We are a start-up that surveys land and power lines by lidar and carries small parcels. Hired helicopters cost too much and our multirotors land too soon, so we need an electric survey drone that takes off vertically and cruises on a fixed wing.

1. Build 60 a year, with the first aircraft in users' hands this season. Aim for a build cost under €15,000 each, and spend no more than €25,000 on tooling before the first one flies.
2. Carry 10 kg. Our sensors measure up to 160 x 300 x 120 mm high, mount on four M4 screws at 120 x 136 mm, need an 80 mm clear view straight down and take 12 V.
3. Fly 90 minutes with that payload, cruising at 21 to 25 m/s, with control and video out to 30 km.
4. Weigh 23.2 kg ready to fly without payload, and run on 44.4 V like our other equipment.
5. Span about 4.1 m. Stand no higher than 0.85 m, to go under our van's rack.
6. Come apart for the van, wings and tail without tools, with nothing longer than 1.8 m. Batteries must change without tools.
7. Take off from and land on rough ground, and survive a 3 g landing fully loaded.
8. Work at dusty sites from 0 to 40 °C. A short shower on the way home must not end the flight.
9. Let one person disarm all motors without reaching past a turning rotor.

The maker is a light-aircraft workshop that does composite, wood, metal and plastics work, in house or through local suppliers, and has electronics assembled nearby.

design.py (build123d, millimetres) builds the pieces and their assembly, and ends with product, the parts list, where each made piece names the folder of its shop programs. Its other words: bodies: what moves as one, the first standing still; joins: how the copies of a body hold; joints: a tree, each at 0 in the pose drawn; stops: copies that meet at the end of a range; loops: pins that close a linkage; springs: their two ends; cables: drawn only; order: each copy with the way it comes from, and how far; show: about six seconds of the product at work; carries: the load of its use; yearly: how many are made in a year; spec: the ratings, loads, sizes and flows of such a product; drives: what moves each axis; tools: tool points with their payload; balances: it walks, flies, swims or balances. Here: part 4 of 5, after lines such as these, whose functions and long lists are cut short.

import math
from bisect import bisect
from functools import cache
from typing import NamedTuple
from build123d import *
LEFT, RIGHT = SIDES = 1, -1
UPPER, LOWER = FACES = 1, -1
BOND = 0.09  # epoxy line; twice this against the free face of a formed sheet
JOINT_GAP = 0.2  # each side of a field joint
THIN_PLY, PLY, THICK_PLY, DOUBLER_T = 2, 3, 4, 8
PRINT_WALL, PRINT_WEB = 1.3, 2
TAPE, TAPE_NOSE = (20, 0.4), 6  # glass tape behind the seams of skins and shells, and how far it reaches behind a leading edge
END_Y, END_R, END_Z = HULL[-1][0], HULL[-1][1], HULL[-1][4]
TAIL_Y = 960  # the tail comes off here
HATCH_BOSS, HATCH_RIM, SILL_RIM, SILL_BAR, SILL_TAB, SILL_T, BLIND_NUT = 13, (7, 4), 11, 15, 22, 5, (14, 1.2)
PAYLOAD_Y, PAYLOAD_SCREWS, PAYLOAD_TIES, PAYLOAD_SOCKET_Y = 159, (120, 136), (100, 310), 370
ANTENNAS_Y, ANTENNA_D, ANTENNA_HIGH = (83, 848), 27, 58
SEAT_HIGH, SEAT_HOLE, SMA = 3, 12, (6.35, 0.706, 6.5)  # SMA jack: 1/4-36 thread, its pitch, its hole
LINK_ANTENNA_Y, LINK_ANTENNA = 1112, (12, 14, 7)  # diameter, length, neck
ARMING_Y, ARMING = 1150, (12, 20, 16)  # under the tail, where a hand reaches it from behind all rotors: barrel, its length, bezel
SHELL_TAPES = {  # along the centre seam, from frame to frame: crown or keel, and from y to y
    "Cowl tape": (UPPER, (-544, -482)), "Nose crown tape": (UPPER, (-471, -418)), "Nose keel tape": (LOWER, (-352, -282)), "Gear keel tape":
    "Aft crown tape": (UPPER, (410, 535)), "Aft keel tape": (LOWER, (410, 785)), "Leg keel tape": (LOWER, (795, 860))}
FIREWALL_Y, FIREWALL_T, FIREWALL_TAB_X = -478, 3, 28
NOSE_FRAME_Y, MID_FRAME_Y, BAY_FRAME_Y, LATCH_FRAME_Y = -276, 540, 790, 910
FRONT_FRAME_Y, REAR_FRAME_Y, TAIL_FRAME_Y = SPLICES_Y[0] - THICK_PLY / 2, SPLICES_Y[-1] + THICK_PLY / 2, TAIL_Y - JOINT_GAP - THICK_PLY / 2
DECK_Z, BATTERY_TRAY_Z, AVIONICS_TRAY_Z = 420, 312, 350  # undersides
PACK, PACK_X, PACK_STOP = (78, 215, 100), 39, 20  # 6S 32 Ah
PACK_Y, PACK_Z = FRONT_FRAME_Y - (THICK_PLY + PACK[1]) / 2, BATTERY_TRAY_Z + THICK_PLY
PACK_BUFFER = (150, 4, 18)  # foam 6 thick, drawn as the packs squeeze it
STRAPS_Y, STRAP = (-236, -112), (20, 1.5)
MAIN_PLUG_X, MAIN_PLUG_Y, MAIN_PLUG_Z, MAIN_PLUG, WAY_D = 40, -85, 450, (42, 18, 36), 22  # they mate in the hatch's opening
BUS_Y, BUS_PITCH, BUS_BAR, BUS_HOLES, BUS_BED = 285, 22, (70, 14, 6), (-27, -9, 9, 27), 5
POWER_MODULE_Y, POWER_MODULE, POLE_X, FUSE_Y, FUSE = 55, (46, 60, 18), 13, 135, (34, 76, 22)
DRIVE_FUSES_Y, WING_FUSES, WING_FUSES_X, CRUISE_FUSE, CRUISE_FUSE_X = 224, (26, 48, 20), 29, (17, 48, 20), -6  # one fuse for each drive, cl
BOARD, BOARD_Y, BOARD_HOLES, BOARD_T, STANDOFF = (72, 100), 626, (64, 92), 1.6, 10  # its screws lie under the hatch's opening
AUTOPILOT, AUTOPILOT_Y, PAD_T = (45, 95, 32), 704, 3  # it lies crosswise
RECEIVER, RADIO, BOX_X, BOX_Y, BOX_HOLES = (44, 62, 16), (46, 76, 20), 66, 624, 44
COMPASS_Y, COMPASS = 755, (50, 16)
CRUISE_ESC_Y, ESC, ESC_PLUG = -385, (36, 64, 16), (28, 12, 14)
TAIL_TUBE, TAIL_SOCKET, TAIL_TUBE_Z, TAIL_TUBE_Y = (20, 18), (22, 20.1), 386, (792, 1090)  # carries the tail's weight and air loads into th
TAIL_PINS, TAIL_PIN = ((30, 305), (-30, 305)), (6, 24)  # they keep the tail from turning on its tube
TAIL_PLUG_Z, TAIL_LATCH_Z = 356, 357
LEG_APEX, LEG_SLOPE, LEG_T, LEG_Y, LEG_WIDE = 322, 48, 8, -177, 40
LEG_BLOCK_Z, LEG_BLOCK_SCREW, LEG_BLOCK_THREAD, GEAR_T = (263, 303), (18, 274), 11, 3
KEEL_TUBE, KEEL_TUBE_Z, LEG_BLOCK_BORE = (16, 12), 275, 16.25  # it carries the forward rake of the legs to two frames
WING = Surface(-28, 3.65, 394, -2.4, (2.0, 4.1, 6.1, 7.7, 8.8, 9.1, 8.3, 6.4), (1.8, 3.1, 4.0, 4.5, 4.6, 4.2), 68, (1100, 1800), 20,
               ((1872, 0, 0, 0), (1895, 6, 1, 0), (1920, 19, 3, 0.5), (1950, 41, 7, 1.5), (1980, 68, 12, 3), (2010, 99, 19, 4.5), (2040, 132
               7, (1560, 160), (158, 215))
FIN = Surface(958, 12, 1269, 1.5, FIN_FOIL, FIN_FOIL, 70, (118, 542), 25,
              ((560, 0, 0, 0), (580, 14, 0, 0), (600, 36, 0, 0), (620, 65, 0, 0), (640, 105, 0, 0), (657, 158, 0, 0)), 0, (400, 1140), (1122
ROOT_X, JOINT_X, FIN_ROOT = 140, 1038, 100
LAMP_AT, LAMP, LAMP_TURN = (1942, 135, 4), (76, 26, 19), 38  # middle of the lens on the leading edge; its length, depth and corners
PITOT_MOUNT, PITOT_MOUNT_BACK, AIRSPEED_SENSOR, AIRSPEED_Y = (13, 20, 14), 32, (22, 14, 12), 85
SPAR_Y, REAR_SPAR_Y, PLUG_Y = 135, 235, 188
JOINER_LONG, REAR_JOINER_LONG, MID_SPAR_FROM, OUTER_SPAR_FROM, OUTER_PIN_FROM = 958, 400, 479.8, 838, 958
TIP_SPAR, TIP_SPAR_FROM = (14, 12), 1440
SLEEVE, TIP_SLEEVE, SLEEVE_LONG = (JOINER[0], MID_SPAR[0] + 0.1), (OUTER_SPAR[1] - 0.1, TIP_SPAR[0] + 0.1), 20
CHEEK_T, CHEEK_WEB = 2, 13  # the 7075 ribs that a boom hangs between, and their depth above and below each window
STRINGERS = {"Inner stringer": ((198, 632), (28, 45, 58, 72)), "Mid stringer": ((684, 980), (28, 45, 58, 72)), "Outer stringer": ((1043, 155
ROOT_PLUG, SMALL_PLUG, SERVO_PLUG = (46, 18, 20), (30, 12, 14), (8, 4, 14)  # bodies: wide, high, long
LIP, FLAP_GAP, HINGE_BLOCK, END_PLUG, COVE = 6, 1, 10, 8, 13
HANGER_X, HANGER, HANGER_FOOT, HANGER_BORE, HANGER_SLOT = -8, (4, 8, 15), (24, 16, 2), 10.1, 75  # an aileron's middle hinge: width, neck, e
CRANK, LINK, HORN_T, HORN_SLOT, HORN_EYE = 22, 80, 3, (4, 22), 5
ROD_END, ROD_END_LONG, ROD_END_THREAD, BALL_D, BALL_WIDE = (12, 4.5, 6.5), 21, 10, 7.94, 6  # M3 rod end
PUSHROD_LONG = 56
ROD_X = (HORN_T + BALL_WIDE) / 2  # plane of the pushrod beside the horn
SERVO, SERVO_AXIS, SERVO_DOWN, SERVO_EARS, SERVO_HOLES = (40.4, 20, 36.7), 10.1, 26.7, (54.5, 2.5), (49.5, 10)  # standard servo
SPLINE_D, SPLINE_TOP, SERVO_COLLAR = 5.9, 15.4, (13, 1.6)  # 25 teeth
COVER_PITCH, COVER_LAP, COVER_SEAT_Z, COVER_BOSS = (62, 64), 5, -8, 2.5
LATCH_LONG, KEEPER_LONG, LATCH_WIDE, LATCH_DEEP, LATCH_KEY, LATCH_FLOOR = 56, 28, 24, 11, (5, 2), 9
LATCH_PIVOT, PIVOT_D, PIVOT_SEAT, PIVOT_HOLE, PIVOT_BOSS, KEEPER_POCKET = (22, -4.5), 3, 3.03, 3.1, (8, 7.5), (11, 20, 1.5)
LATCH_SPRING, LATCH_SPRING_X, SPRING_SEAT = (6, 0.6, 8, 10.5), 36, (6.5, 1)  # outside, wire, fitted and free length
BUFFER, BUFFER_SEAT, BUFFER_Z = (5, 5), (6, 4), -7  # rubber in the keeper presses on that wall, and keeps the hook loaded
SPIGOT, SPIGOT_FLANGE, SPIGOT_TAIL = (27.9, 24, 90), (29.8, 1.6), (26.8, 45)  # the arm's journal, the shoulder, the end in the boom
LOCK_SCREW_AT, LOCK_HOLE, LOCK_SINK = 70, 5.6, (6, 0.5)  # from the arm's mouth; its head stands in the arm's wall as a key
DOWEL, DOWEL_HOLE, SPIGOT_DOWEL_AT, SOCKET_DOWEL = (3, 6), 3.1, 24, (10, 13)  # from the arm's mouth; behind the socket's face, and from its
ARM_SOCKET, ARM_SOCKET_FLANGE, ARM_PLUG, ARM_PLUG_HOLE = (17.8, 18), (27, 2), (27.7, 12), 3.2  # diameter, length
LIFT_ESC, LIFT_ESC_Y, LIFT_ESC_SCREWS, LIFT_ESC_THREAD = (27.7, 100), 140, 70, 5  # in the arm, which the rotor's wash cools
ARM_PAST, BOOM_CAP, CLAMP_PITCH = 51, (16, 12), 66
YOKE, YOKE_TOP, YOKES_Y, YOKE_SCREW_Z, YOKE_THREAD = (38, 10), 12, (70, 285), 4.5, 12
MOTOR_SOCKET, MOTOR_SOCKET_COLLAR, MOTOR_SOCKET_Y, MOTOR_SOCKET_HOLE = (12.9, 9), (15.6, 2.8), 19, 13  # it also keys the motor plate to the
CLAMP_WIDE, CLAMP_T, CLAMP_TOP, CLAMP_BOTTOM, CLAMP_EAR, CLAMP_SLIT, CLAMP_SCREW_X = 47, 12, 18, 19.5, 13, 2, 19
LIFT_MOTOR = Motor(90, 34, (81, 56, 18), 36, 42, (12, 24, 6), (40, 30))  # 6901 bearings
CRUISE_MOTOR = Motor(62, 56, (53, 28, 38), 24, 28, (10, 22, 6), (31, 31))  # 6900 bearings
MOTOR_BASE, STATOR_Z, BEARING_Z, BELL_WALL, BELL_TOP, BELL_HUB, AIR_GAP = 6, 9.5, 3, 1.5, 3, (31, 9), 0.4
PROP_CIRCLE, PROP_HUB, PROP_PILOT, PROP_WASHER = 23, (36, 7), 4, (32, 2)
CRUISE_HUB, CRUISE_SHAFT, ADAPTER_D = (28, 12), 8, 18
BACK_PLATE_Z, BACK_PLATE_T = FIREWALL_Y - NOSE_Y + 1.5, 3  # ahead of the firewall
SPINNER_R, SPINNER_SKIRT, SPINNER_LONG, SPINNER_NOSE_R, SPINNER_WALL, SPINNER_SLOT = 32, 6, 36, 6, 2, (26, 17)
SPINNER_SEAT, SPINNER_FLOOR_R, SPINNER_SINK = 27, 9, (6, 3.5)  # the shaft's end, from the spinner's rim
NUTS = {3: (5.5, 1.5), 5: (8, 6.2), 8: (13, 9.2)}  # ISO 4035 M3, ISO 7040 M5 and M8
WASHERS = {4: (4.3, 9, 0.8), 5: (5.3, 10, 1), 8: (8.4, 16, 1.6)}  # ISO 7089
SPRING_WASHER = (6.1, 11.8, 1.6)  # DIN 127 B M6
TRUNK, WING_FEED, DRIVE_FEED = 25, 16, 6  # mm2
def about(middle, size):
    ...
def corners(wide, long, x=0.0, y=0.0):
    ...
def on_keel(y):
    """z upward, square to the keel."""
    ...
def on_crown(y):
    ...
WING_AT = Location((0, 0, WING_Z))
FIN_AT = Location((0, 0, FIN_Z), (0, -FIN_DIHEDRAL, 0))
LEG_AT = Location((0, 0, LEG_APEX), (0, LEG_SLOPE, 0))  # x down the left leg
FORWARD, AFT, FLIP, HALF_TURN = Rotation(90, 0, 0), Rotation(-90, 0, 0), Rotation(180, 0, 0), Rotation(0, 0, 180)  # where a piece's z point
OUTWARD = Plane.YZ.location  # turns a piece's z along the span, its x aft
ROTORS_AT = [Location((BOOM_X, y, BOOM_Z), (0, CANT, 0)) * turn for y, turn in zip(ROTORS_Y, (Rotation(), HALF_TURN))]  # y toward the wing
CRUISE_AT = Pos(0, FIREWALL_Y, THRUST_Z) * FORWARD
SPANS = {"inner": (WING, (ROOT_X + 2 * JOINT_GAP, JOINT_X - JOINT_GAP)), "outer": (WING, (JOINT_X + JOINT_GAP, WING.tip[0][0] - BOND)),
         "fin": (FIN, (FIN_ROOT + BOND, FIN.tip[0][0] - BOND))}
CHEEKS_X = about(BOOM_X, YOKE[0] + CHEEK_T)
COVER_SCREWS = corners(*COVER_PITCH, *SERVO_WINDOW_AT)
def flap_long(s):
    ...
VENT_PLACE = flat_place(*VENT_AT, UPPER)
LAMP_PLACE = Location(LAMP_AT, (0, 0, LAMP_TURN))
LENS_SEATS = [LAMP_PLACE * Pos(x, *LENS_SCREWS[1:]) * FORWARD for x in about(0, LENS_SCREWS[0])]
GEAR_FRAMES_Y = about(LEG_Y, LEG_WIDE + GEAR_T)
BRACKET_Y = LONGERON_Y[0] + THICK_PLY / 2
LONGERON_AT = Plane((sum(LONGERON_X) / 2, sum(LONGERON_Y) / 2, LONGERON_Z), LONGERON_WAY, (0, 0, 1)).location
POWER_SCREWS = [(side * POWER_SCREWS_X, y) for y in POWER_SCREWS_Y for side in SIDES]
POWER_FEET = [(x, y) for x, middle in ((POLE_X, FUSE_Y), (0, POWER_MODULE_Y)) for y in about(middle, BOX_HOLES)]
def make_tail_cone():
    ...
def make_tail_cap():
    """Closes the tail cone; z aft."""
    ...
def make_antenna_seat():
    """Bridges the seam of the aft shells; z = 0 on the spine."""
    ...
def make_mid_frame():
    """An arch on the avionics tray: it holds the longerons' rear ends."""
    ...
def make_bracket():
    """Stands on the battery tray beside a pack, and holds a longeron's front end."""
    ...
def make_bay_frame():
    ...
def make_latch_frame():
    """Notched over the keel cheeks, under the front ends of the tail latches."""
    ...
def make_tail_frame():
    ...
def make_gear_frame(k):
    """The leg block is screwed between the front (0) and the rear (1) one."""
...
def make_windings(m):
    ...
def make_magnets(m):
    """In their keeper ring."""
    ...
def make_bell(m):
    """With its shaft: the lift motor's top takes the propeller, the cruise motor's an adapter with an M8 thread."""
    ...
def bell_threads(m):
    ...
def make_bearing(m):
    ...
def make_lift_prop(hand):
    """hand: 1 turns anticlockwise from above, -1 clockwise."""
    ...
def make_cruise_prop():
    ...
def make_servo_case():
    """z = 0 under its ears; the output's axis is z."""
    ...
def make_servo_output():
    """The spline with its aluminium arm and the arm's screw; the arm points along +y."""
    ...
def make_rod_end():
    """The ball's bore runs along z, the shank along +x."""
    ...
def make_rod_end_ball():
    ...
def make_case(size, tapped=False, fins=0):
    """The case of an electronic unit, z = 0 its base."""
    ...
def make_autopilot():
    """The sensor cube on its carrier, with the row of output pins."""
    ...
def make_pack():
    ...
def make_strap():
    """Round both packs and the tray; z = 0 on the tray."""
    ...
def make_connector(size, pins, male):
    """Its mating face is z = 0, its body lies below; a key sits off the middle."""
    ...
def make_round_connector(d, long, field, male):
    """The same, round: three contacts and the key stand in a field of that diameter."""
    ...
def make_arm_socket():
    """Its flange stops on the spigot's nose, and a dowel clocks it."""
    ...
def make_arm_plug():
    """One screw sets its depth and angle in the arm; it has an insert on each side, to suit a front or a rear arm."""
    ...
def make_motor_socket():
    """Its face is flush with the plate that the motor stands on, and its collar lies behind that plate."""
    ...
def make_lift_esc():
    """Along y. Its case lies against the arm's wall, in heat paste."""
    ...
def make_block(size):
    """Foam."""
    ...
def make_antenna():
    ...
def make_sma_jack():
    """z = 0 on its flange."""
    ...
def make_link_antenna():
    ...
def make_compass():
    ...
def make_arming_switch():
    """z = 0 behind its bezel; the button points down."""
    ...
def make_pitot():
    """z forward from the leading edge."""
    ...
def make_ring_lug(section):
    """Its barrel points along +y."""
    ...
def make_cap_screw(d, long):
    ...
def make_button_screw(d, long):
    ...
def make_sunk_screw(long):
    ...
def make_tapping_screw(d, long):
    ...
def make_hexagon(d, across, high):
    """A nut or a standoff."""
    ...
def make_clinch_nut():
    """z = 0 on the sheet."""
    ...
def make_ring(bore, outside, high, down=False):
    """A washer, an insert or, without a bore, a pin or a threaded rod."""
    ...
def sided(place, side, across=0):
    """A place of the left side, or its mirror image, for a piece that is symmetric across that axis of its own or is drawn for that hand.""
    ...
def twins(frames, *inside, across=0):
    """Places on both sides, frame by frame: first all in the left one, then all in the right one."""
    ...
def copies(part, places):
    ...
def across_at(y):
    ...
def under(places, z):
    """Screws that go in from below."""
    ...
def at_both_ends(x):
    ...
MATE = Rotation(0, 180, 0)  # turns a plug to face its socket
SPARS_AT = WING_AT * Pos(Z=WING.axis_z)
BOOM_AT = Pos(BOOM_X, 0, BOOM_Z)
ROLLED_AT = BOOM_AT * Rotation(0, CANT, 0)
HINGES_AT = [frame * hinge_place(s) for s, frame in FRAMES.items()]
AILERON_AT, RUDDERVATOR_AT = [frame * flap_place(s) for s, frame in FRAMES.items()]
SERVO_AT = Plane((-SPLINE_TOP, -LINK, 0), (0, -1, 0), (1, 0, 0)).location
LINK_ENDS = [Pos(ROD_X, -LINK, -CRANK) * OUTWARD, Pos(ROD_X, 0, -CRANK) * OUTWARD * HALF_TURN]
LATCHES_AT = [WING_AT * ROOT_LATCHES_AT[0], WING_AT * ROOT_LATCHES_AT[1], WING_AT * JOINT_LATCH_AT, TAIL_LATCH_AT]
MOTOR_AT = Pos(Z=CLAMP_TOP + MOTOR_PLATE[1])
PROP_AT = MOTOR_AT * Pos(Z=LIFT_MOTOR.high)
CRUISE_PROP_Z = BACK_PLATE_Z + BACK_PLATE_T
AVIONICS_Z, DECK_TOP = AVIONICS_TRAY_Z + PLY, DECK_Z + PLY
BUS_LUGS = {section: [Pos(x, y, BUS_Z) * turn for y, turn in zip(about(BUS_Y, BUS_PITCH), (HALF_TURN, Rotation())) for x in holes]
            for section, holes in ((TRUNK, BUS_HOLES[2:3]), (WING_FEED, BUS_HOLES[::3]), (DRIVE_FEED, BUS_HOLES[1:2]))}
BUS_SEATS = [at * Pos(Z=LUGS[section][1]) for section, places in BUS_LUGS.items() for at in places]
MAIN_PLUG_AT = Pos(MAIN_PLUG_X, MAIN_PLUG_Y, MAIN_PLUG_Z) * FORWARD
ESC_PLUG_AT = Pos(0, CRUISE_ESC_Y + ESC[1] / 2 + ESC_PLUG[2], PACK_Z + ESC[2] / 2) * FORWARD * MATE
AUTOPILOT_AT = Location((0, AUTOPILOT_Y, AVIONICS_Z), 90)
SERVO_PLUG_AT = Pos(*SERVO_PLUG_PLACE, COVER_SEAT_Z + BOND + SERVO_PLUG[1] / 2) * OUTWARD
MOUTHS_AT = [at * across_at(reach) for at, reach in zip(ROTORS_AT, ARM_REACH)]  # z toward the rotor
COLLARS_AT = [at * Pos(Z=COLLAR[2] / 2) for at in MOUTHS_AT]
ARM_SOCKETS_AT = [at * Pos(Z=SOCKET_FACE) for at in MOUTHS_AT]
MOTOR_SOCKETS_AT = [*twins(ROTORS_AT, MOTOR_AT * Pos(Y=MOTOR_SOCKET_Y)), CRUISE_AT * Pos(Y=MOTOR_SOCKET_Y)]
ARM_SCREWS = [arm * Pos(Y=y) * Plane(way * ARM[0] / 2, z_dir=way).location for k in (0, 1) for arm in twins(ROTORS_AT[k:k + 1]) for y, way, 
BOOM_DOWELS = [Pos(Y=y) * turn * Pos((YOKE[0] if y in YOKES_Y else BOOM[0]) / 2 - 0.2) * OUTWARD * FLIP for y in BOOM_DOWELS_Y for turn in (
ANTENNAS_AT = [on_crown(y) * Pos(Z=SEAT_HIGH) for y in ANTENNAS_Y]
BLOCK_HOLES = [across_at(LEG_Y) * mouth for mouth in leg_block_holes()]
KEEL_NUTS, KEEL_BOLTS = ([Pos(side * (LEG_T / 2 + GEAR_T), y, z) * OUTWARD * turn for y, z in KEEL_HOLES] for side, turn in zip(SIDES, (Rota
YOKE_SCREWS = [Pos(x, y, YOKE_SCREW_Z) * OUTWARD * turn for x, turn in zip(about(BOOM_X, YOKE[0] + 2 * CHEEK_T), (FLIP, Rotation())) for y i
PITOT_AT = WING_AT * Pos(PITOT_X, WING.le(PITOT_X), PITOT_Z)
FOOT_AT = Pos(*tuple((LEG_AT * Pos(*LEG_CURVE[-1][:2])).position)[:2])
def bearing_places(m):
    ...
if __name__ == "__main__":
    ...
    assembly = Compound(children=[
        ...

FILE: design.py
        across_at(BAY_FRAME_Y) * make_bay_frame(),  # Bay frame-1
        across_at(TAIL_FRAME_Y) * make_tail_frame(),  # Tail frame-1
        across_at(MID_FRAME_Y) * make_mid_frame(),  # Mid frame-1
        across_at(LATCH_FRAME_Y) * make_latch_frame(),  # Latch frame-1
        *copies(make_bracket(), twins([across_at(BRACKET_Y)], across=2)),  # Longeron bracket
        *copies(make_tube("Longeron"), twins([LONGERON_AT])),  # Longeron
        across_at(NOSE_FRAME_Y) * make_keel_frame(),  # Keel frame-1
        across_at(GEAR_FRAMES_Y[0]) * make_gear_frame(0),  # Front gear frame-1
        across_at(GEAR_FRAMES_Y[1]) * make_gear_frame(1),  # Rear gear frame-1
        Location((0, 0, KEEL_TUBE_Z), 90) * tube_place("Keel tube") * make_tube("Keel tube"),  # Keel tube-1
        Location((0, 0, TAIL_TUBE_Z), 90) * tube_place("Tail socket") * make_tube("Tail socket"),  # Tail socket-1
        *copies(make_keel_cheek(), [Pos(x) * OUTWARD for x in about(0, LEG_T + GEAR_T)]),  # Keel cheek
        Pos(Z=BATTERY_TRAY_Z) * make_battery_tray(),  # Battery tray-1
        Pos(Z=AVIONICS_TRAY_Z) * make_avionics_tray(),  # Avionics tray-1

        across_at(LEG_Y) * make_leg_block(),  # Leg block-1
        *copies(make_front_leg(), twins([LEG_AT], across=2)),  # Front leg
        FOOT_AT * make_foot(LEFT),  # Left foot-1
        sided(FOOT_AT, RIGHT) * make_foot(RIGHT),  # Right foot-1
        OUTWARD * make_rear_leg(),  # Rear leg-1
        *copies(make_cap_screw(5, 16), [at * Pos(Z=LEG_T) for at in BLOCK_HOLES[:4]]),  # Leg screw
        *copies(make_cap_screw(5, 12), [at * Pos(Z=GEAR_T + WASHERS[5][2]) for at in BLOCK_HOLES[4:]]),  # Block screw
        *copies(make_ring(*WASHERS[5]), [*[at * Pos(Z=GEAR_T) for at in BLOCK_HOLES[4:]], *KEEL_BOLTS]),  # Washer M5
        *copies(make_cap_screw(5, 20), [at * Pos(Z=WASHERS[5][2]) for at in KEEL_BOLTS]),  # Keel bolt
        *copies(make_clinch_nut(), KEEL_NUTS),  # Keel nut

        *copies(make_pack(), twins([Pos(PACK_X, PACK_Y, PACK_Z)])),  # Battery pack
        *copies(make_strap(), [Pos(0, y, PACK_Z) for y in STRAPS_Y]),  # Battery strap
        Pos(0, NOSE_FRAME_Y + (THICK_PLY + PACK_BUFFER[1]) / 2, PACK_Z + 1) * make_block(PACK_BUFFER),  # Pack buffer-1
        *copies(make_connector(MAIN_PLUG, 2, False), twins([MAIN_PLUG_AT])),  # Main socket
        *copies(make_connector(MAIN_PLUG, 2, True), twins([MAIN_PLUG_AT * MATE])),  # Main plug
        Pos(Z=DECK_Z) * make_power_tray(),  # Power tray-1
        *copies(make_button_screw(4, 8), under(POWER_SCREWS, DECK_Z - PLY - WASHERS[4][2])),  # Power tray screw
        Pos(POLE_X, FUSE_Y, DECK_Z) * make_case(FUSE, True),  # Main fuse-1
        *copies(make_case(WING_FUSES), twins([Pos(WING_FUSES_X, DRIVE_FUSES_Y, DECK_Z)])),  # Wing fuse pair
        Pos(CRUISE_FUSE_X, DRIVE_FUSES_Y, DECK_Z) * make_case(CRUISE_FUSE),  # Cruise fuse-1
        Pos(0, POWER_MODULE_Y, DECK_Z) * make_case(POWER_MODULE, True),  # Power module-1
        Pos(0, BUS_Y, DECK_Z) * make_bus_bed(),  # Bus bed-1
        *copies(make_bus_bar(), [Pos(0, y, DECK_Z + BUS_BED) for y in about(BUS_Y, BUS_PITCH)]),  # Bus bar
        *copies(make_ring_lug(TRUNK), BUS_LUGS[TRUNK]),  # Trunk lug
        *copies(make_ring_lug(WING_FEED), BUS_LUGS[WING_FEED]),  # Ring lug
        *copies(make_ring_lug(DRIVE_FEED), BUS_LUGS[DRIVE_FEED]),  # Cruise lug
        *copies(make_ring(*SPRING_WASHER), BUS_SEATS),  # Spring washer
        *copies(make_button_screw(6, 10), [at * Pos(Z=SPRING_WASHER[2]) for at in BUS_SEATS]),  # Bus screw
        Pos(0, BOARD_Y, AVIONICS_Z + STANDOFF) * make_regulator_board(),  # Regulator board-1
        *copies(make_hexagon(3, NUTS[3][0], STANDOFF), [Pos(x, y, AVIONICS_Z) for x, y in corners(*BOARD_HOLES, y=BOARD_Y)]),  # Standoff
        *copies(make_button_screw(3, 6), [Pos(x, y, AVIONICS_Z + STANDOFF + BOARD_T) for x, y in corners(*BOARD_HOLES, y=BOARD_Y)]),  # Board screw
        *copies(make_button_screw(3, 8), [*under(corners(*BOARD_HOLES, y=BOARD_Y), AVIONICS_TRAY_Z), *under(POWER_FEET, DECK_Z - PLY), *under([(0, y) for y in about(CRUISE_ESC_Y, BOX_HOLES)], BATTERY_TRAY_Z)]),  # Tray screw
        AUTOPILOT_AT * make_case((*AUTOPILOT[:2], PAD_T)),  # Autopilot pad-1
        AUTOPILOT_AT * Pos(Z=PAD_T) * make_autopilot(),  # Autopilot-1
        *copies(make_case((*RECEIVER[:2], PAD_T)), twins([Pos(BOX_X, BOX_Y, AVIONICS_Z)])),  # Mounting pad
        Pos(BOX_X, BOX_Y, AVIONICS_Z + PAD_T) * make_case(RECEIVER),  # RTK receiver-1
        Pos(-BOX_X, BOX_Y, AVIONICS_Z + PAD_T) * make_case(RADIO, fins=8),  # Datalink radio-1
        Pos(0, COMPASS_Y, AVIONICS_Z) * make_compass(),  # Compass-1
        on_crown(ANTENNAS_Y[1]) * make_antenna_seat(),  # Antenna seat-1
        *copies(make_antenna(), ANTENNAS_AT),  # RTK antenna
        *copies(make_sma_jack(), [at * Pos(Z=-SEAT_HIGH - PRINT_WEB - 1) for at in ANTENNAS_AT]),  # Antenna jack
        Pos(0, CRUISE_ESC_Y, PACK_Z) * make_case(ESC, True, 6),  # Speed controller-1
        ESC_PLUG_AT * make_connector(ESC_PLUG, 3, False),  # Controller socket-1
        ESC_PLUG_AT * MATE * make_connector(ESC_PLUG, 3, True),  # Controller plug-1

        CRUISE_AT * make_motor_base(CRUISE_MOTOR),  # Cruise motor base-1
        CRUISE_AT * make_stator(CRUISE_MOTOR),  # Cruise stator-1
        CRUISE_AT * make_windings(CRUISE_MOTOR),  # Cruise windings-1
        *copies(make_bearing(CRUISE_MOTOR), [CRUISE_AT * at for at in bearing_places(CRUISE_MOTOR)]),  # Cruise motor bearing
        CRUISE_AT * make_magnets(CRUISE_MOTOR),  # Cruise magnets-1
        CRUISE_AT * make_bell(CRUISE_MOTOR),  # Cruise bell-1
        CRUISE_AT * Pos(Z=BACK_PLATE_Z) * make_back_plate(),  # Back plate-1
        CRUISE_AT * Pos(Z=CRUISE_PROP_Z) * make_cruise_prop(),  # Cruise propeller-1
        CRUISE_AT * Pos(Z=CRUISE_PROP_Z + CRUISE_HUB[1]) * make_ring(*WASHERS[8]),  # Cruise washer-1
        CRUISE_AT * Pos(Z=CRUISE_PROP_Z + CRUISE_HUB[1] + WASHERS[8][2]) * make_hexagon(8, *NUTS[8]),  # Cruise nut-1
        CRUISE_AT * Pos(Z=BACK_PLATE_Z) * make_spinner(),  # Spinner-1
        CRUISE_AT * Pos(Z=BACK_PLATE_Z + SPINNER_LONG - SPINNER_SINK[1]) * make_cap_screw(3, 12),  # Spinner screw-1

        WING_AT * make_skin("inner", UPPER, LEFT),  # Left inner upper skin-1
        WING_AT * make_skin("inner", LOWER, LEFT),  # Left inner lower skin-1
        WING_AT * make_skin("outer", UPPER, LEFT),  # Left outer upper skin-1
        WING_AT * make_skin("outer", LOWER, LEFT),  # Left outer lower skin-1
        WING_AT * make_skin("inner", UPPER, RIGHT),  # Right inner upper skin-1
        WING_AT * make_skin("inner", LOWER, RIGHT),  # Right inner lower skin-1
        WING_AT * make_skin("outer", UPPER, RIGHT),  # Right outer upper skin-1
        WING_AT * make_skin("outer", LOWER, RIGHT),  # Right outer lower skin-1
        WING_AT * make_edge_tape("inner", LEFT),  # Left inner edge tape-1
        WING_AT * make_edge_tape("outer", LEFT),  # Left outer edge tape-1
        WING_AT * make_edge_tape("inner", RIGHT),  # Right inner edge tape-1
        WING_AT * make_edge_tape("outer", RIGHT),  # Right outer edge tape-1
        *copies(make_rib("root"), twins([WING_AT], rib_place("root"), across=2)),  # Root rib
        *copies(make_rib("inner"), twins([WING_AT], rib_place("inner"), across=2)),  # Inner rib
        *copies(make_rib("inner cheek"), twins([WING_AT], rib_place("inner cheek"), across=2)),  # Inner cheek rib
        *copies(make_rib("outer cheek"), twins([WING_AT], rib_place("outer cheek"), across=2)),  # Outer cheek rib
        *copies(make_rib("mid"), twins([WING_AT], rib_place("mid"), across=2)),  # Mid rib
        *copies(make_rib("joint"), twins([WING_AT], rib_place("joint"), across=2)),  # Joint rib
        *copies(make_rib("outer root"), twins([WING_AT], rib_place("outer root"), across=2)),  # Outer root rib
        *copies(make_rib("outer"), twins([WING_AT], rib_place("outer"), across=2)),  # Outer rib
        *copies(make_rib("pitot"), twins([WING_AT], rib_place("pitot"), across=2)),  # Pitot rib
        *copies(make_rib("spar end"), twins([WING_AT], rib_place("spar end"), across=2)),  # Spar end rib
        *copies(make_rib("tip"), twins([WING_AT], rib_place("tip"), across=2)),  # Tip rib
        *copies(make_rib("root latch"), twins([WING_AT], rib_place("root latch"), across=2)),  # Root latch rib
        *copies(make_rib("inner former"), twins([WING_AT], rib_place("inner former"), across=2)),  # Inner former rib
        *copies(make_rib("bay"), twins([WING_AT], rib_place("bay"), across=2)),  # Bay rib
        *copies(make_rib("mid former"), twins([WING_AT], rib_place("mid former"), across=2)),  # Mid former rib
        *copies(make_rib("joint latch"), twins([WING_AT], rib_place("joint latch"), across=2)),  # Joint latch rib
        *copies(make_rib("outer former"), twins([WING_AT], rib_place("outer former"), across=2)),  # Outer former rib
        *copies(make_rib("aileron former"), twins([WING_AT], rib_place("aileron former"), across=2)),  # Aileron former rib
        *copies(make_rib("tip former"), twins([WING_AT], rib_place("tip former"), across=2)),  # Tip former rib
        *copies(make_rib("root doubler"), twins([WING_AT], rib_place("root doubler"), across=2)),  # Root doubler rib
        *copies(make_rib("boom doubler"), twins([WING_AT], rib_place("boom doubler"), across=2)),  # Boom doubler rib
        *copies(make_rib("servo"), twins([WING_AT], rib_place("servo"), across=2)),  # Servo rib
        *copies(make_stringer("Inner stringer"), twins([WING_AT], *stringer_places("Inner stringer"))),  # Inner stringer
        *copies(make_stringer("Mid stringer"), twins([WING_AT], *stringer_places("Mid stringer"))),  # Mid stringer
        *copies(make_stringer("Outer stringer"), twins([WING_AT], *stringer_places("Outer stringer"))),  # Outer stringer
        *copies(make_cove_web(WING), twins([AILERON_AT], across_at(-COVE - PLY / 2))),  # Cove web
        SPARS_AT * tube_place("Centre socket") * make_tube("Centre socket"),  # Centre socket-1
        SPARS_AT * tube_place("Joiner") * make_tube("Joiner"),  # Joiner-1
        SPARS_AT * tube_place("Rear joiner") * make_tube("Rear joiner"),  # Rear joiner-1
        *copies(make_tube("Wing socket"), twins([SPARS_AT], tube_place("Wing socket"))),  # Wing socket
        *copies(make_tube("Mid spar"), twins([SPARS_AT], tube_place("Mid spar"))),  # Mid spar
        *copies(make_tube("Rear spar"), twins([SPARS_AT], tube_place("Rear spar"))),  # Rear spar
        *copies(make_tube("Outer spar"), twins([SPARS_AT], tube_place("Outer spar"))),  # Outer spar
        *copies(make_tube("Tip spar"), twins([SPARS_AT], tube_place("Tip spar"))),  # Tip spar
        *copies(make_sleeve(TIP_SLEEVE), twins([SPARS_AT], *[Pos(x, SPAR_Y) * OUTWARD for x in (TIP_SPAR_FROM, WING.web[0] + PLY / 2 - SLEEVE_LONG)])),  # Tip sleeve
        *copies(make_tube("Outer pin"), twins([SPARS_AT], tube_place("Outer pin"))),  # Outer pin
        *copies(make_sleeve(SLEEVE), twins([SPARS_AT], *[Pos(x, SPAR_Y) * OUTWARD for x in (MID_SPAR_FROM, CHEEKS_X[0] - CHEEK_T / 2 - SLEEVE_LONG)])),  # Spar sleeve
        *copies(make_connector(ROOT_PLUG, 6, False), twins([SPARS_AT], Pos(ROOT_X, PLUG_Y) * OUTWARD)),  # Root socket
        *copies(make_connector(ROOT_PLUG, 6, True), twins([SPARS_AT], Pos(ROOT_X + 2 * JOINT_GAP, PLUG_Y) * OUTWARD * MATE)),  # Root plug
        *copies(make_connector(SMALL_PLUG, 5, False), [*twins([SPARS_AT], Pos(JOINT_X - JOINT_GAP, PLUG_Y) * OUTWARD), Pos(0, TAIL_Y - JOINT_GAP, TAIL_PLUG_Z) * FORWARD * MATE, Pos(0, PAYLOAD_SOCKET_Y, DECK_Z) * FLIP]),  # Signal socket
        *copies(make_connector(SMALL_PLUG, 5, True), [*twins([SPARS_AT], Pos(JOINT_X + JOINT_GAP, PLUG_Y) * OUTWARD * MATE), Pos(0, TAIL_Y + JOINT_GAP, TAIL_PLUG_Z) * FORWARD]),  # Signal plug
        *copies(make_vent(), twins([WING_AT * VENT_PLACE], Pos(Z=BOND))),  # Vent
        WING_AT * make_tip(WING, LEFT),  # Left wing tip-1
        WING_AT * make_tip(WING, RIGHT),  # Right wing tip-1
        WING_AT * make_lens(LEFT),  # Left lens-1
        WING_AT * make_lens(RIGHT),  # Right lens-1
        *copies(make_tapping_screw(2.2, 9.5), twins([WING_AT], *LENS_SEATS)),  # Lens screw
        WING_AT * LAMP_PLACE * across_at(LAMP[1]) * make_lamp_board(),  # Left lamp board-1
        sided(WING_AT * LAMP_PLACE * across_at(LAMP[1]), RIGHT) * make_lamp_board(),  # Right lamp board-1
        PITOT_AT * FORWARD * make_pitot(),  # Pitot-1
        PITOT_AT * Pos(Y=PITOT_MOUNT_BACK) * make_pitot_mount(),  # Pitot mount-1
        SPARS_AT * Pos(JOINT_X + JOINT_GAP, AIRSPEED_Y) * OUTWARD * make_case(AIRSPEED_SENSOR),  # Airspeed sensor-1

        Location() * make_tail_cone(),  # Tail cone-1
        Pos(0, END_Y, END_Z) * AFT * make_tail_cap(),  # Tail cap-1
        *copies(make_ring(0, *TAIL_PIN), [Pos(x, TAIL_Y + JOINT_GAP - TAIL_PIN[1] / 2, z) * AFT for x, z in TAIL_PINS]),  # Tail pin
        Location((0, 0, TAIL_TUBE_Z), 90) * tube_place("Tail tube") * make_tube("Tail tube"),  # Tail tube-1
        on_keel(LINK_ANTENNA_Y) * Pos(Z=-1) * make_link_antenna(),  # Datalink antenna-1
        on_keel(ARMING_Y) * Pos(Z=-1) * make_arming_switch(),  # Arming switch-1
        FIN_AT * make_skin("fin", UPPER, LEFT),  # Left fin upper skin-1
        FIN_AT * make_skin("fin", LOWER, LEFT),  # Left fin lower skin-1
        sided(FIN_AT, RIGHT) * make_skin("fin", UPPER, RIGHT),  # Right fin upper skin-1
        sided(FIN_AT, RIGHT) * make_skin("fin", LOWER, RIGHT),  # Right fin lower skin-1
        FIN_AT * make_edge_tape("fin", LEFT),  # Left fin edge tape-1
        sided(FIN_AT, RIGHT) * make_edge_tape("fin", RIGHT),  # Right fin edge tape-1
        FIN_AT * make_tip(FIN, LEFT),  # Left fin tip-1
        sided(FIN_AT, RIGHT) * make_tip(FIN, RIGHT),  # Right fin tip-1
        *copies(make_rib("fin root"), twins([FIN_AT], rib_place("fin root"), across=2)),  # Fin root rib
        *copies(make_rib("fin"), twins([FIN_AT], rib_place("fin"), across=2)),  # Fin rib
        *copies(make_rib("fin spar end"), twins([FIN_AT], rib_place("fin spar end"), across=2)),  # Fin spar end rib
        *copies(make_rib("fin tip"), twins([FIN_AT], rib_place("fin tip"), across=2)),  # Fin tip rib
        *copies(make_tip_web(FIN), twins([FIN_AT], across_at(FIN.web[1]), across=2)),  # Fin tip web
        *copies(make_cove_web(FIN), twins([RUDDERVATOR_AT], across_at(-COVE - PLY / 2))),  # Fin cove web
        *copies(make_tube("Fin spar"), twins([FIN_AT], tube_place("Fin spar"))),  # Fin spar
        *copies(make_tube("Fin pin"), twins([FIN_AT], tube_place("Fin pin"))),  # Fin pin

        *copies(make_flap_skin(WING), twins([AILERON_AT])),  # Aileron skin
        *copies(make_tube("Aileron tube"), twins([AILERON_AT])),  # Aileron tube
        *copies(make_flap_plug(WING), twins([AILERON_AT], *at_both_ends((flap_long(WING) - END_PLUG) / 2))),  # Aileron plug
        *copies(make_hinge_block(WING), twins([AILERON_AT], *at_both_ends((flap_long(WING) + HINGE_BLOCK) / 2 + FLAP_GAP))),  # Aileron bearing
        *copies(make_hanger(), [at * Pos(HANGER_X) for at in twins([AILERON_AT])]),  # Aileron hinge
        *copies(make_horn(WING), twins([AILERON_AT], OUTWARD, across=2)),  # Aileron horn
        *copies(make_flap_skin(FIN), twins([RUDDERVATOR_AT])),  # Ruddervator skin
        *copies(make_tube("Ruddervator tube"), twins([RUDDERVATOR_AT])),  # Ruddervator tube
        *copies(make_flap_plug(FIN), twins([RUDDERVATOR_AT], *at_both_ends((flap_long(FIN) - END_PLUG) / 2))),  # Ruddervator plug
        *copies(make_hinge_block(FIN), twins([RUDDERVATOR_AT], *at_both_ends((flap_long(FIN) + HINGE_BLOCK) / 2 + FLAP_GAP))),  # Ruddervator bearing
        *copies(make_horn(FIN), twins([RUDDERVATOR_AT], OUTWARD, across=2)),  # Ruddervator horn
        HINGES_AT[0] * make_servo_cover(WING, LEFT),  # Left aileron servo cover-1
        HINGES_AT[0] * make_servo_frame(WING, LEFT),  # Left aileron servo frame-1
        HINGES_AT[1] * make_servo_cover(FIN, LEFT),  # Left ruddervator servo cover-1
        HINGES_AT[1] * make_servo_frame(FIN, LEFT),  # Left ruddervator servo frame-1
        sided(HINGES_AT[0], RIGHT) * make_servo_cover(WING, RIGHT),  # Right aileron servo cover-1
        sided(HINGES_AT[0], RIGHT) * make_servo_frame(WING, RIGHT),  # Right aileron servo frame-1
        sided(HINGES_AT[1], RIGHT) * make_servo_cover(FIN, RIGHT),  # Right ruddervator servo cover-1
        sided(HINGES_AT[1], RIGHT) * make_servo_frame(FIN, RIGHT),  # Right ruddervator servo frame-1
        *copies(make_tapping_screw(2.2, 9.5), twins(HINGES_AT, *under(COVER_SCREWS, COVER_SEAT_Z - COVER_BOSS))),  # Cover screw
        *copies(make_servo_case(), twins(HINGES_AT, SERVO_AT, across=1)),  # Servo case
        *copies(make_servo_output(), twins(HINGES_AT, SERVO_AT)),  # Servo output
        *copies(make_tapping_screw(2.9, 9.5), twins(HINGES_AT, *[SERVO_AT * Pos(x, y, SERVO_EARS[1]) for x, y in corners(*SERVO_HOLES, SERVO_AXIS - SERVO[0] / 2)])),  # Servo screw
        *copies(make_connector(SERVO_PLUG, 3, False), twins(HINGES_AT, SERVO_PLUG_AT)),  # Servo socket
        *copies(make_connector(SERVO_PLUG, 3, True), twins(HINGES_AT, SERVO_PLUG_AT * MATE)),  # Servo plug
        *copies(make_rod_end(), twins(HINGES_AT, *LINK_ENDS, across=2)),  # Rod end
        *copies(make_rod_end_ball(), twins(HINGES_AT, *LINK_ENDS)),  # Rod end ball
        *copies(make_cap_screw(3, 10), twins(HINGES_AT, *[at * Pos(Z=BALL_WIDE / 2) for at in LINK_ENDS])),  # Ball screw
        *copies(make_ring(0, 3, PUSHROD_LONG, down=True), twins(HINGES_AT, Pos(ROD_X, (PUSHROD_LONG - LINK) / 2, -CRANK) * AFT)),  # Pushrod
        *copies(make_hexagon(3, *NUTS[3]), twins(HINGES_AT, *[at * Pos(ROD_END_LONG) * OUTWARD for at in LINK_ENDS])),  # Pushrod nut

        *copies(make_latch_housing(), twins(LATCHES_AT, across=1)),  # Latch housing
        *copies(make_latch_lever(), twins(LATCHES_AT, across=1)),  # Latch lever
        *copies(make_latch_keeper(), twins(LATCHES_AT, across=1)),  # Latch keeper
        *copies(make_latch_spring(), twins(LATCHES_AT, Pos(LATCH_SPRING_X, 0, -LATCH_FLOOR - SPRING_SEAT[1]))),  # Latch spring
        *copies(make_ring(0, PIVOT_D, LATCH_WIDE), twins(LATCHES_AT, Pos(LATCH_PIVOT[0], LATCH_WIDE / 2, LATCH_PIVOT[1]) * FORWARD)),  # Latch pin
        *copies(make_ring(0, *BUFFER), twins(LATCHES_AT, Pos(-BUFFER_SEAT[1], 0, BUFFER_Z) * OUTWARD)),  # Latch buffer

        *copies(make_boom_tube(), twins([ROLLED_AT])),  # Boom tube
        *copies(make_yoke(), twins([BOOM_AT], *[across_at(y) for y in YOKES_Y], across=2)),  # Yoke
        *copies(make_ring(0, *DOWEL), [*twins([ROLLED_AT], *BOOM_DOWELS), *twins(ARM_SOCKETS_AT, Pos(0, -SOCKET_DOWEL[1], -SOCKET_DOWEL[0]) * AFT)]),  # Dowel
        *copies(make_ring(*WASHERS[4]), [*twins([WING_AT], *YOKE_SCREWS), *under(POWER_SCREWS, DECK_Z - PLY)]),  # Washer M4
        *copies(make_cap_screw(4, 12), twins([WING_AT], *[at * Pos(Z=WASHERS[4][2]) for at in YOKE_SCREWS])),  # Yoke screw
        BOOM_AT * make_pod(0, LEFT),  # Left front pod-1
        BOOM_AT * make_pod(1, LEFT),  # Left rear pod-1
        sided(BOOM_AT, RIGHT) * make_pod(0, RIGHT),  # Right front pod-1
        sided(BOOM_AT, RIGHT) * make_pod(1, RIGHT),  # Right rear pod-1
        *copies(make_collar(), twins(COLLARS_AT, across=2)),  # Collar
        *copies(make_cap_screw(3, 12), twins(COLLARS_AT, *collar_seats())),  # Collar screw
        *copies(make_spigot(), twins(MOUTHS_AT)),  # Spigot
        *copies(make_arm_socket(), twins(ARM_SOCKETS_AT)),  # Arm socket
        *copies(make_arm_plug(), twins(ARM_SOCKETS_AT, Pos(Z=2 * JOINT_GAP) * MATE)),  # Arm plug
        *copies(make_lift_esc(), twins(ROTORS_AT, Pos(Y=LIFT_ESC_Y))),  # Lift controller

        *copies(make_button_screw(3, 5), ARM_SCREWS),  # Controller screw
        *copies(make_motor_socket(), MOTOR_SOCKETS_AT),  # Motor socket
        *copies(make_round_connector(MOTOR_SOCKET[0], MOTOR_BASE, MOTOR_SOCKET[0], True), [at * MATE for at in MOTOR_SOCKETS_AT]),  # Motor plug
        *copies(make_cap_screw(3, 5), twins(MOUTHS_AT, Pos(0, SPIGOT[0] / 2 - LOCK_SINK[1], LOCK_SCREW_AT) * AFT)),  # Arm screw
        *copies(make_arm_tube(0), twins(ROTORS_AT[:1])),  # Front arm tube
        *copies(make_arm_tube(1), twins(ROTORS_AT[1:])),  # Rear arm tube
        *copies(make_boom_cap(), twins(ROTORS_AT, across_at(-ARM_PAST))),  # Boom cap
        *copies(make_motor_clamp(), twins(ROTORS_AT, *[across_at(y) for y in about(0, CLAMP_PITCH)], across=2)),  # Motor clamp
        *copies(make_cap_screw(3, 20), twins(ROTORS_AT, *under([(CLAMP_SCREW_X, y) for y in about(0, CLAMP_PITCH)], -CLAMP_EAR))),  # Pinch screw
        *copies(make_motor_plate(), twins(ROTORS_AT, Pos(Z=CLAMP_TOP))),  # Motor plate
        *copies(make_sunk_screw(10), twins(ROTORS_AT, *[MOTOR_AT * Pos(at) for at in corners(2 * CLAMP_SCREW_X, CLAMP_PITCH)])),  # Plate screw
        *copies(make_cap_screw(4, 8), [*twins(ROTORS_AT, *under(corners(*LIFT_MOTOR.holes), CLAMP_TOP)), *[CRUISE_AT * at for at in under(corners(*CRUISE_MOTOR.holes), -FIREWALL_T)]]),  # Motor screw
        *copies(make_motor_base(LIFT_MOTOR), twins(ROTORS_AT, MOTOR_AT)),  # Lift motor base
        *copies(make_stator(LIFT_MOTOR), twins(ROTORS_AT, MOTOR_AT)),  # Lift stator
        *copies(make_windings(LIFT_MOTOR), twins(ROTORS_AT, MOTOR_AT)),  # Lift windings
        *copies(make_bearing(LIFT_MOTOR), twins(ROTORS_AT, *[MOTOR_AT * at for at in bearing_places(LIFT_MOTOR)])),  # Lift motor bearing
        *copies(make_magnets(LIFT_MOTOR), twins(ROTORS_AT, MOTOR_AT)),  # Lift magnets
        *copies(make_bell(LIFT_MOTOR), twins(ROTORS_AT, MOTOR_AT)),  # Lift bell
        *copies(make_lift_prop(-1), [sided(at * PROP_AT, side) for at, side in zip(ROTORS_AT, SIDES)]),  # Clockwise propeller
        *copies(make_lift_prop(1), [sided(at * PROP_AT, -side) for at, side in zip(ROTORS_AT, SIDES)]),  # Anticlockwise propeller
        *copies(make_prop_washer(), twins(ROTORS_AT, PROP_AT * Pos(Z=PROP_HUB[1]))),  # Propeller washer
        *copies(make_cap_screw(3, 16), twins(ROTORS_AT, *[MOTOR_AT * Pos(at) * Pos(Z=PROP_HUB[1] + PROP_WASHER[1]) for at in bell_threads(LIFT_MOTOR)])),  # Propeller screw
    ])


# ---------------------------------------------------------------- pieces
def made(material, finish, *names):
    return {name: {"folder": name.lower().replace(" ", "_"), "material": material, "finish": finish} for name in names}


def hands(*names):
    return [f"{hand} {name}" for name in names for hand in ("Left", "Right")]


def bought(what, material, finish, grams, *threads):
    return {"bought": what, "material": material, "finish": finish, "grams": grams, **({"threads": list(threads)} if threads else {})}


def thread(male, d, start, long, way=(0, 0, -1)):
    pitch = {3: 0.5, 4: 0.7, 5: 0.8, 8: 1.25, SMA[0]: SMA[1]}[d]
    return {"male": male, "d": d, "pitch": pitch, "from": list(start), "to": list(Vector(start) + Vector(way) * long)}


def motor_parts(name, m, what, grams):
    shaft = [thread(True, CRUISE_SHAFT, (0, 0, BACK_PLATE_Z + SPINNER_SEAT), SPINNER_SEAT - BACK_PLATE_T - CRUISE_HUB[1])] * (m is CRUISE_MOTOR)
    return {
        f"{name} motor base": bought(what, "aluminium", BLACK_METAL, grams[0], *[thread(False, 4, (x, y, MOTOR_BASE), MOTOR_BASE) for x, y in corners(*m.holes)]),
        f"{name} stator": bought(what, "electrical steel", "blackened steel", grams[1]),
        f"{name} windings": bought(what, "copper", "copper", grams[2]),
        f"{name} motor bearing": bought(what, "bearing steel", "stainless steel", grams[3]),
        f"{name} magnets": bought(what, "neodymium", "nickel", grams[4]),
        f"{name} bell": bought(what, "aluminium", BLACK_METAL, grams[5], *[thread(False, 3, at, BELL_HUB[1] - 0.5) for at in bell_threads(m)], *shaft)}


def carbon_tube(name):
    (outside, inside), (first, last), _ = TUBES[name]
    grams = math.pi / 4 * (outside ** 2 - inside ** 2) * (last - first) * 1.55e-3
    # The wing socket carries the wing's bending past the joiner's end, and the boom's pitching moment to the root
    lay = ", half its plies lengthwise and half crossed at 45 degrees" * (name == "Wing socket")
    return bought(f"carbon fibre tube {outside} x {inside}, {last - first:.0f} long{lay}", "carbon fibre", "#1c1c1e plastic", round(grams))


def glass_tape(span):
    long = span[1] - span[0]
    return bought(f"woven glass tape {TAPE[0]} x {TAPE[1]}, {long:.0f} long, laid in epoxy", "glass fibre", "#d9d6c3 plastic", round(long * TAPE[0] * TAPE[1] * 1.6e-3, 1))


def ring_lug(section, grams):
    return bought(f"bare ring terminal {section} mm2, M6, DIN 46234, crimped", "copper", "tin", grams)


WHITE, BLACK, BLACK_METAL = "#f1f1f1 paint", "#141414 plastic", "#1b1b1d paint"
CASE_THREADS = [thread(False, 3, (0, y, 6), 6) for y in about(0, BOX_HOLES)]
SERVO_NAME = "hobby servo standard 60 g, digital, metal gears, 7.4 V, 2 N m, with aluminium arm"
ROD_END_NAME = "steel ball link for model controls, M3 shank, bore 3"
RIB_NAMES = {name: name.capitalize() + " rib" for name in RIBS}
CHEEK_RIBS = RIB_NAMES["inner cheek"], RIB_NAMES["outer cheek"]
SADDLES, CABIN = ("Front saddle", "Middle saddle", "Rear saddle"), ("Cabin front", "Cabin middle", "Cabin rear")
PIECES = {
    **made("ABS", WHITE, *hands("nose shell", "aft shell", *[f"{name} {face} skin" for name in SPANS for face in ("upper", "lower")]), "Aileron skin", "Ruddervator skin"),
    **made("PA12", WHITE, *SADDLES, *CABIN, "Belly panel", "Battery hatch", "Avionics hatch", "Antenna seat",
           "Tail cone", "Boom cap", "Aileron plug", "Ruddervator plug", "Aileron bearing", "Ruddervator bearing", "Aileron hinge",
           *hands("wing tip", "fin tip", "front pod", "rear pod", "aileron servo cover", "ruddervator servo cover")),
    **made("PA12", "#b4b4b6 paint", "Tail cap", "Vent"),
    **made("PA12", BLACK, *hands("foot")),
    **made("PA12", "grey plastic", "Battery sill", "Avionics sill", "Bus bed", "Pitot mount", *hands("aileron servo frame", "ruddervator servo frame")),
    **made("resin", "clear", *hands("lens")),
    **made("plywood", "plywood", "Deck", "Cabin floor", "Nose frame", "Keel frame", "Front frame", "Rear frame", "Mid frame", "Bay frame", "Latch frame", "Tail frame",
           "Longeron bracket", "Battery tray", "Power tray", "Avionics tray", "Cove web", "Fin tip web", "Fin cove web", *[rib for rib in RIB_NAMES.values() if rib not in CHEEK_RIBS]),
    **made("spruce", "spruce", *STRINGERS),
    **made("aluminium 7075-T6", "aluminium", *CHEEK_RIBS),
    **made("aluminium 6061-T6", "aluminium", "Firewall", "Leg block", "Front gear frame", "Rear gear frame", "Keel cheek",
           "Aileron horn", "Ruddervator horn", "Yoke", "Spigot", "Spar sleeve", "Tip sleeve", "Back plate", "Latch lever"),
    **made("aluminium 6061-T6", "#8b8d90 paint", "Latch housing", "Latch keeper"),
    **made("aluminium 6061-T6", "polished aluminium", "Spinner"),
    **made("aluminium 6061-T6", WHITE, "Front arm tube", "Rear arm tube"),
    **made("aluminium 7075-T6", WHITE, "Boom tube"),
    **made("aluminium 6061-T6", BLACK_METAL, "Collar", "Motor clamp"),
    **made("aluminium 7075-T6", BLACK_METAL, "Front leg", "Rear leg", "Motor plate", "Propeller washer"),
    **made("copper", "copper", "Bus bar"),
    **made("spring steel", "steel", "Latch spring"),
    **made("FR4", "green plastic", "Regulator board", "Right lamp board"),
    **made("FR4", "red plastic", "Left lamp board"),
    **{name: carbon_tube(name) for name in TUBES},
    **{name: glass_tape(span) for name, (_, span) in SHELL_TAPES.items()},
    **{piece: glass_tape(tape_span(name)) for name in SPANS for piece in hands(f"{name} edge tape")},
    **motor_parts("Lift", LIFT_MOTOR, "brushless outrunner 8118, 36N42P, 150 rpm/V, 44.4 V, 3 kW peak", (105, 185, 125, 15, 70, 100)),
    **motor_parts("Cruise", CRUISE_MOTOR, "brushless outrunner 5338, 24N28P, 190 rpm/V, 44.4 V, 2.8 kW, with M8 adapter", (70, 235, 130, 10, 95, 120)),
    "Clockwise propeller": bought("carbon propeller 26 x 8.5 inch, clockwise", "carbon fibre", "#202022 plastic", 75),
    "Anticlockwise propeller": bought("carbon propeller 26 x 8.5 inch, anticlockwise", "carbon fibre", "#202022 plastic", 75),
    "Cruise propeller": bought("carbon propeller 22 x 12 inch, clockwise", "carbon fibre", BLACK, 85),
    "Speed controller": bought("brushless speed controller 12S, 80 A, 100 A peak, with active brake; limits set to 63 A supply, 80 A phase, 7000 rpm",
                               "aluminium", BLACK_METAL, 90, *CASE_THREADS),
    "Lift controller": bought("tubular brushless speed controller for a 28 bore, 12S, 80 A, 100 A peak, with active brake; limits set to 62 A supply, 80 A phase, 5500 rpm",
                              "aluminium", BLACK_METAL, 95, *[thread(False, 3, (0, y, -LIFT_ESC[0] / 2), LIFT_ESC_THREAD, (0, 0, 1)) for y in about(0, LIFT_ESC_SCREWS)]),
    "Servo case": bought(SERVO_NAME, "pa6, glass-filled", BLACK, 56),
    "Servo output": bought(SERVO_NAME, "aluminium", "aluminium", 6, thread(False, 3, (0, CRANK, SPLINE_TOP + HORN_T / 2), HORN_T)),
    "Rod end": bought(ROD_END_NAME, "zinc steel", "zinc steel", 4.5, thread(False, 3, (ROD_END_LONG, 0, 0), ROD_END_THREAD, (-1, 0, 0))),
    "Rod end ball": bought(ROD_END_NAME, "bearing steel", "chrome", 1.5),
    "Battery pack": bought("lithium polymer pack 6S 22.2 V 32 Ah 10C, with protection board and thermistor", "lithium polymer", "#2b3a55 plastic", 3600),
    "Battery strap": {**bought("hook-and-loop cinch strap 20 x 600", "fabric", "black fabric", 12), "flexible": True},
    "Pack buffer": bought("self-adhesive foam strip 150 x 18 x 6", "foam", "dark grey foam", 2),
    "Main socket": bought("anti-spark panel socket, 2 poles, 350 A", "pa6", "yellow plastic", 42),
    "Main plug": bought("anti-spark plug, 2 poles, 350 A", "pa6", "yellow plastic", 42),
    "Controller socket": bought("keyed socket, 2 x 90 A and 2 signal contacts", "pa6", "yellow plastic", 7),
    "Controller plug": bought("keyed plug, 2 x 90 A and 2 signal contacts", "pa6", "yellow plastic", 7),
    "Root socket": bought("blind-mate wing socket, 2 x 80 A, 1 x 150 A and 12 signal contacts of 5 A, floating", "pa6", BLACK, 26),
    "Root plug": bought("blind-mate wing plug, 2 x 80 A, 1 x 150 A and 12 signal contacts of 5 A", "pa6", BLACK, 26),
    "Signal socket": bought("blind-mate socket, 9 x 5 A and one coaxial contact", "pa6", "green plastic", 7),
    "Signal plug": bought("blind-mate plug, 9 x 5 A and one coaxial contact", "pa6", "green plastic", 7),
    "Arm socket": bought("round blind-mate socket, 2 x 80 A and 2 signal contacts, floating, keyed", "pa6", BLACK, 11),
    "Arm plug": bought("round blind-mate plug, 2 x 80 A and 2 signal contacts, keyed", "pa6", BLACK, 14,
                       *[thread(False, 3, (side * ARM_PLUG[0] / 2, 0, -ARM_PLUG[1] / 2), LIFT_ESC_THREAD, (-side, 0, 0)) for side in SIDES]),
    "Motor socket": bought("round socket, 3 x 80 A, clip-in contacts, keyed", "pa6", BLACK, 4),
    "Motor plug": bought("round plug, 3 x 80 A, keyed", "pa6", BLACK, 4),
    "Servo socket": bought("servo lead socket, 3 contacts, keyed", "pa6", BLACK, 1),
    "Servo plug": bought("servo lead plug, 3 contacts, keyed", "pa6", BLACK, 1),
    "Latch buffer": bought("rubber buffer 5 x 5, 70 Shore A", "rubber", "black rubber", 0.1),
    "Trunk lug": ring_lug(TRUNK, 7),
    "Ring lug": ring_lug(WING_FEED, 3.8),
    "Cruise lug": ring_lug(DRIVE_FEED, 1.7),
    "Spring washer": bought("spring lock washer M6, DIN 127 B, 6.1 x 11.8 x 1.6", "spring steel", "zinc steel", 0.8),
    "Main fuse": bought("bolt-down fuse 58 V 325 A in its covered holder", "pa6", BLACK, 60, *CASE_THREADS),
    "Wing fuse pair": bought("two strip fuses 58 V 80 A in a covered holder with a common feed", "pa6", BLACK, 30),
    "Cruise fuse": bought("strip fuse 58 V 80 A in its covered holder", "pa6", BLACK, 20),
    "Power module": bought("power module 60 V, 400 A Hall sensor, with a 5 A fused tap and a 5 V backup output", "aluminium", BLACK_METAL, 90, *CASE_THREADS),
    "Autopilot": bought("autopilot 5 V 3 W on its carrier: three inertial units, two barometers, 14 outputs", "aluminium", "orange paint", 75),
    "Autopilot pad": bought("self-adhesive damping pad 45 x 95 x 3", "foam", "dark grey foam", 3),
    "Mounting pad": bought("self-adhesive reclosable fastener pad 44 x 62 x 3", "pa6", BLACK, 3),
    "RTK receiver": bought("dual-antenna RTK receiver 5 V 1.5 W", "aluminium", BLACK_METAL, 55),
    "Datalink radio": bought("video and telemetry radio 12 V 8 W, 30 km", "aluminium", "aluminium", 110),
    "Window glass": bought("coated optical window 86 x 2", "glass", "clear", 29),
    "Compass": bought("CAN compass 5 V", "ABS", BLACK, 30),
    "Arming switch": bought("arming push switch with lamp, 5 V, for a 12 mm hole", "ABS", "grey plastic", 6),
    "RTK antenna": bought("helical GNSS antenna 27 x 58, SMA", "ABS", BLACK, 20, thread(False, SMA[0], (0, 0, 7), 7)),
    "Antenna jack": bought("SMA bulkhead jack, 1/4-36", "brass", "gold", 4, thread(True, SMA[0], (0, 0, SEAT_HIGH + PRINT_WEB + 7), SEAT_HIGH + PRINT_WEB + 7)),
    "Datalink antenna": bought("stub antenna 2.4 GHz", "ABS", "grey plastic", 6),
    "Pitot": bought("pitot-static tube 5 x 95", "aluminium", BLACK_METAL, 8),
    "Airspeed sensor": bought("digital airspeed sensor 5 V", "ABS", BLACK, 5),
    "Wing screw": bought("wing screw M5 x 50, DIN 316, black", "steel", "blackened steel", 13, thread(True, 5, (0, 0, 0), 50)),
    "Thumb screw": bought("knurled thumb screw M5 x 40, DIN 653, black", "steel", "blackened steel", 15, thread(True, 5, (0, 0, 0), 40)),
    "Blind nut M5": bought("bonding blind nut M5, self-locking", "steel", "zinc steel", 2, thread(False, 5, (0, 0, SILL_T - 0.2), SILL_T + 1)),
    "Blind nut M4": bought("bonding blind nut M4, self-locking", "steel", "zinc steel", 2, thread(False, 4, (0, 0, SILL_T - 0.2), SILL_T + 1)),
    "Plywood nut": bought("bonding blind nut M4, short", "steel", "zinc steel", 1.6, thread(False, 4, (0, 0, PLY - 0.2), PLY + 1)),
    "Standoff": bought("brass spacer M3 x 10, tapped through", "brass", "brass", 1.8, thread(False, 3, (0, 0, STANDOFF), STANDOFF)),
    # Every screw in a plain metal thread takes medium thread locker; those of arms and collars, which are turned in the field, have a nylon patch.
    "Arm screw": {"bought": "ISO4762 M3x5", "finish": "blackened steel"},
    "Collar screw": {"bought": "ISO4762 M3x12", "finish": "blackened steel"},
    "Propeller screw": {"bought": "ISO4762 M3x16", "finish": "blackened steel"},
    **{name: {"bought": what} for name, what in {
        "Hatch screw": "ISO7380 M4x22", "Cabin insert": "INSERT M4x6", "Cabin screw": "ISO7380 M4x10", "Leg screw": "ISO4762 M5x16", "Block screw": "ISO4762 M5x12",
        "Washer M5": "ISO7089 M5", "Keel bolt": "ISO4762 M5x20", "Keel nut": "CLINCH M5", "Bus screw": "ISO7380 M6x10", "Board screw": "ISO7380 M3x6",
        "Tray screw": "ISO7380 M3x8", "Cruise washer": "ISO7089 M8", "Cruise nut": "ISO7040 M8", "Spinner screw": "ISO4762 M3x12", "Controller screw": "ISO7380 M3x5",
        "Tail pin": "ISO2338 6x24", "Cover screw": "TAPPING 2.2x9.5", "Servo screw": "TAPPING 2.9x9.5", "Ball screw": "ISO4762 M3x10", "Pushrod": "ROD M3x56",
        "Pushrod nut": "ISO4035 M3", "Latch pin": "ISO2338 3x24", "Washer M4": "ISO7089 M4", "Yoke screw": "ISO4762 M4x12", "Plate screw": "ISO10642 M3x10",
        "Pinch screw": "ISO4762 M3x20", "Motor screw": "ISO4762 M4x8", "Power tray screw": "ISO7380 M4x8", "Dowel": "ISO2338 3x6", "Lens screw": "TAPPING 2.2x9.5"}.items()},
}

# Wings, tail, arms, cabin, hatches and packs come off in the field; they stand in the airframe's body as they are fixed for flight
BODIES, JOINS, JOINTS, LOOPS, STOPS, SPRINGS, DRIVES = {"airframe": ["Deck-1"]}, [], [], [], [], [], []
HAND = {LEFT: "Left", RIGHT: "Right"}
X, Y, Z = Vector(1, 0, 0), Vector(0, 1, 0), Vector(0, 0, 1)


def numbered(name, *numbers):
    return [f"{name}-{number}" for number in numbers]


def join(kind, first, *others):
    JOINS.extend([first, other, kind] for other in others)


def put(names, way=None, travel=60):
    step = {"put": [names] if isinstance(names, str) else names}
    return step if way is None else {**step, "from": [round(v, 5) for v in way], "travel": travel}


def aside(name, steps, way=None, travel=60):
    """Built on the bench, then put in as one."""
    return [{"group": name, "steps": steps}, put("@" + name, way, travel)]


class Station:
    """The k-th frame of a row of twins, on one side: it names the copies there, and turns points and ways into the product's frame."""

    def __init__(self, frame, side, k=0):
        self.frame, self.side, self.index = frame, side, 2 * k + (side == RIGHT)

    def __call__(self, name, count=None):
        if name[0].islower():
            return f"{HAND[self.side]} {name}-1"
        return f"{name}-{self.index + 1}" if count is None else numbered(name, *range(count * self.index + 1, count * (self.index + 1) + 1))

    def point(self, *at):
        p = (self.frame * Pos(*at)).position
        return [round(v, 3) for v in (self.side * p.X, p.Y, p.Z)]

    def way(self, along):
        v = (self.frame * Pos(along)).position - self.frame.position
        return Vector(self.side * v.X, v.Y, v.Z)


def hinge(name, on, copies_of_body, at, axis, **more):
    BODIES[name] = copies_of_body
    JOINTS.append({"name": name, "type": "hinge", "on": on, "moves": name, "at": at, "axis": [round(v, 5) for v in axis], **more})


# ---------------------------------------------------------------- joints, joins and order, part by part
def latch(k, side, keeper_in, *housing_in):
    at = Station(LATCHES_AT[k], side, k)
    name = f"{HAND[side].lower()} {('front root', 'rear root', 'outer', 'tail')[k]} latch"
    housing, lever, keeper, spring, pin, buffer = (at(f"Latch {part}") for part in ("housing", "lever", "keeper", "spring", "pin", "buffer"))
    hinge(name, "airframe", [lever], at.point(LATCH_PIVOT[0], 0, LATCH_PIVOT[1]), at.way(Y) * side, range=[0, LATCH_LIFT])
    STOPS.extend([{"joint": name, "at": 0, "between": [lever, keeper]}, {"joint": name, "at": LATCH_LIFT, "between": [lever, housing]}])
    seat = -LATCH_FLOOR - SPRING_SEAT[1]
    SPRINGS.append({"copy": spring, "from": ["airframe", at.point(LATCH_SPRING_X, 0, seat)], "to": [name, at.point(LATCH_SPRING_X, 0, seat + LATCH_SPRING[2])]})
    join("glue", housing, pin, *housing_in)  # the pin with retaining compound
    join("glue", keeper, keeper_in, buffer)
    up = at.way(Z)
    return [*aside(f"{name} keeper", [put(keeper), put(buffer, at.way(X), 10)], up, 20),
            *aside(name, [put(housing), put(spring, up, 20), put(lever, up, 20), put(pin, at.way(Y), 30)], up, 20)]
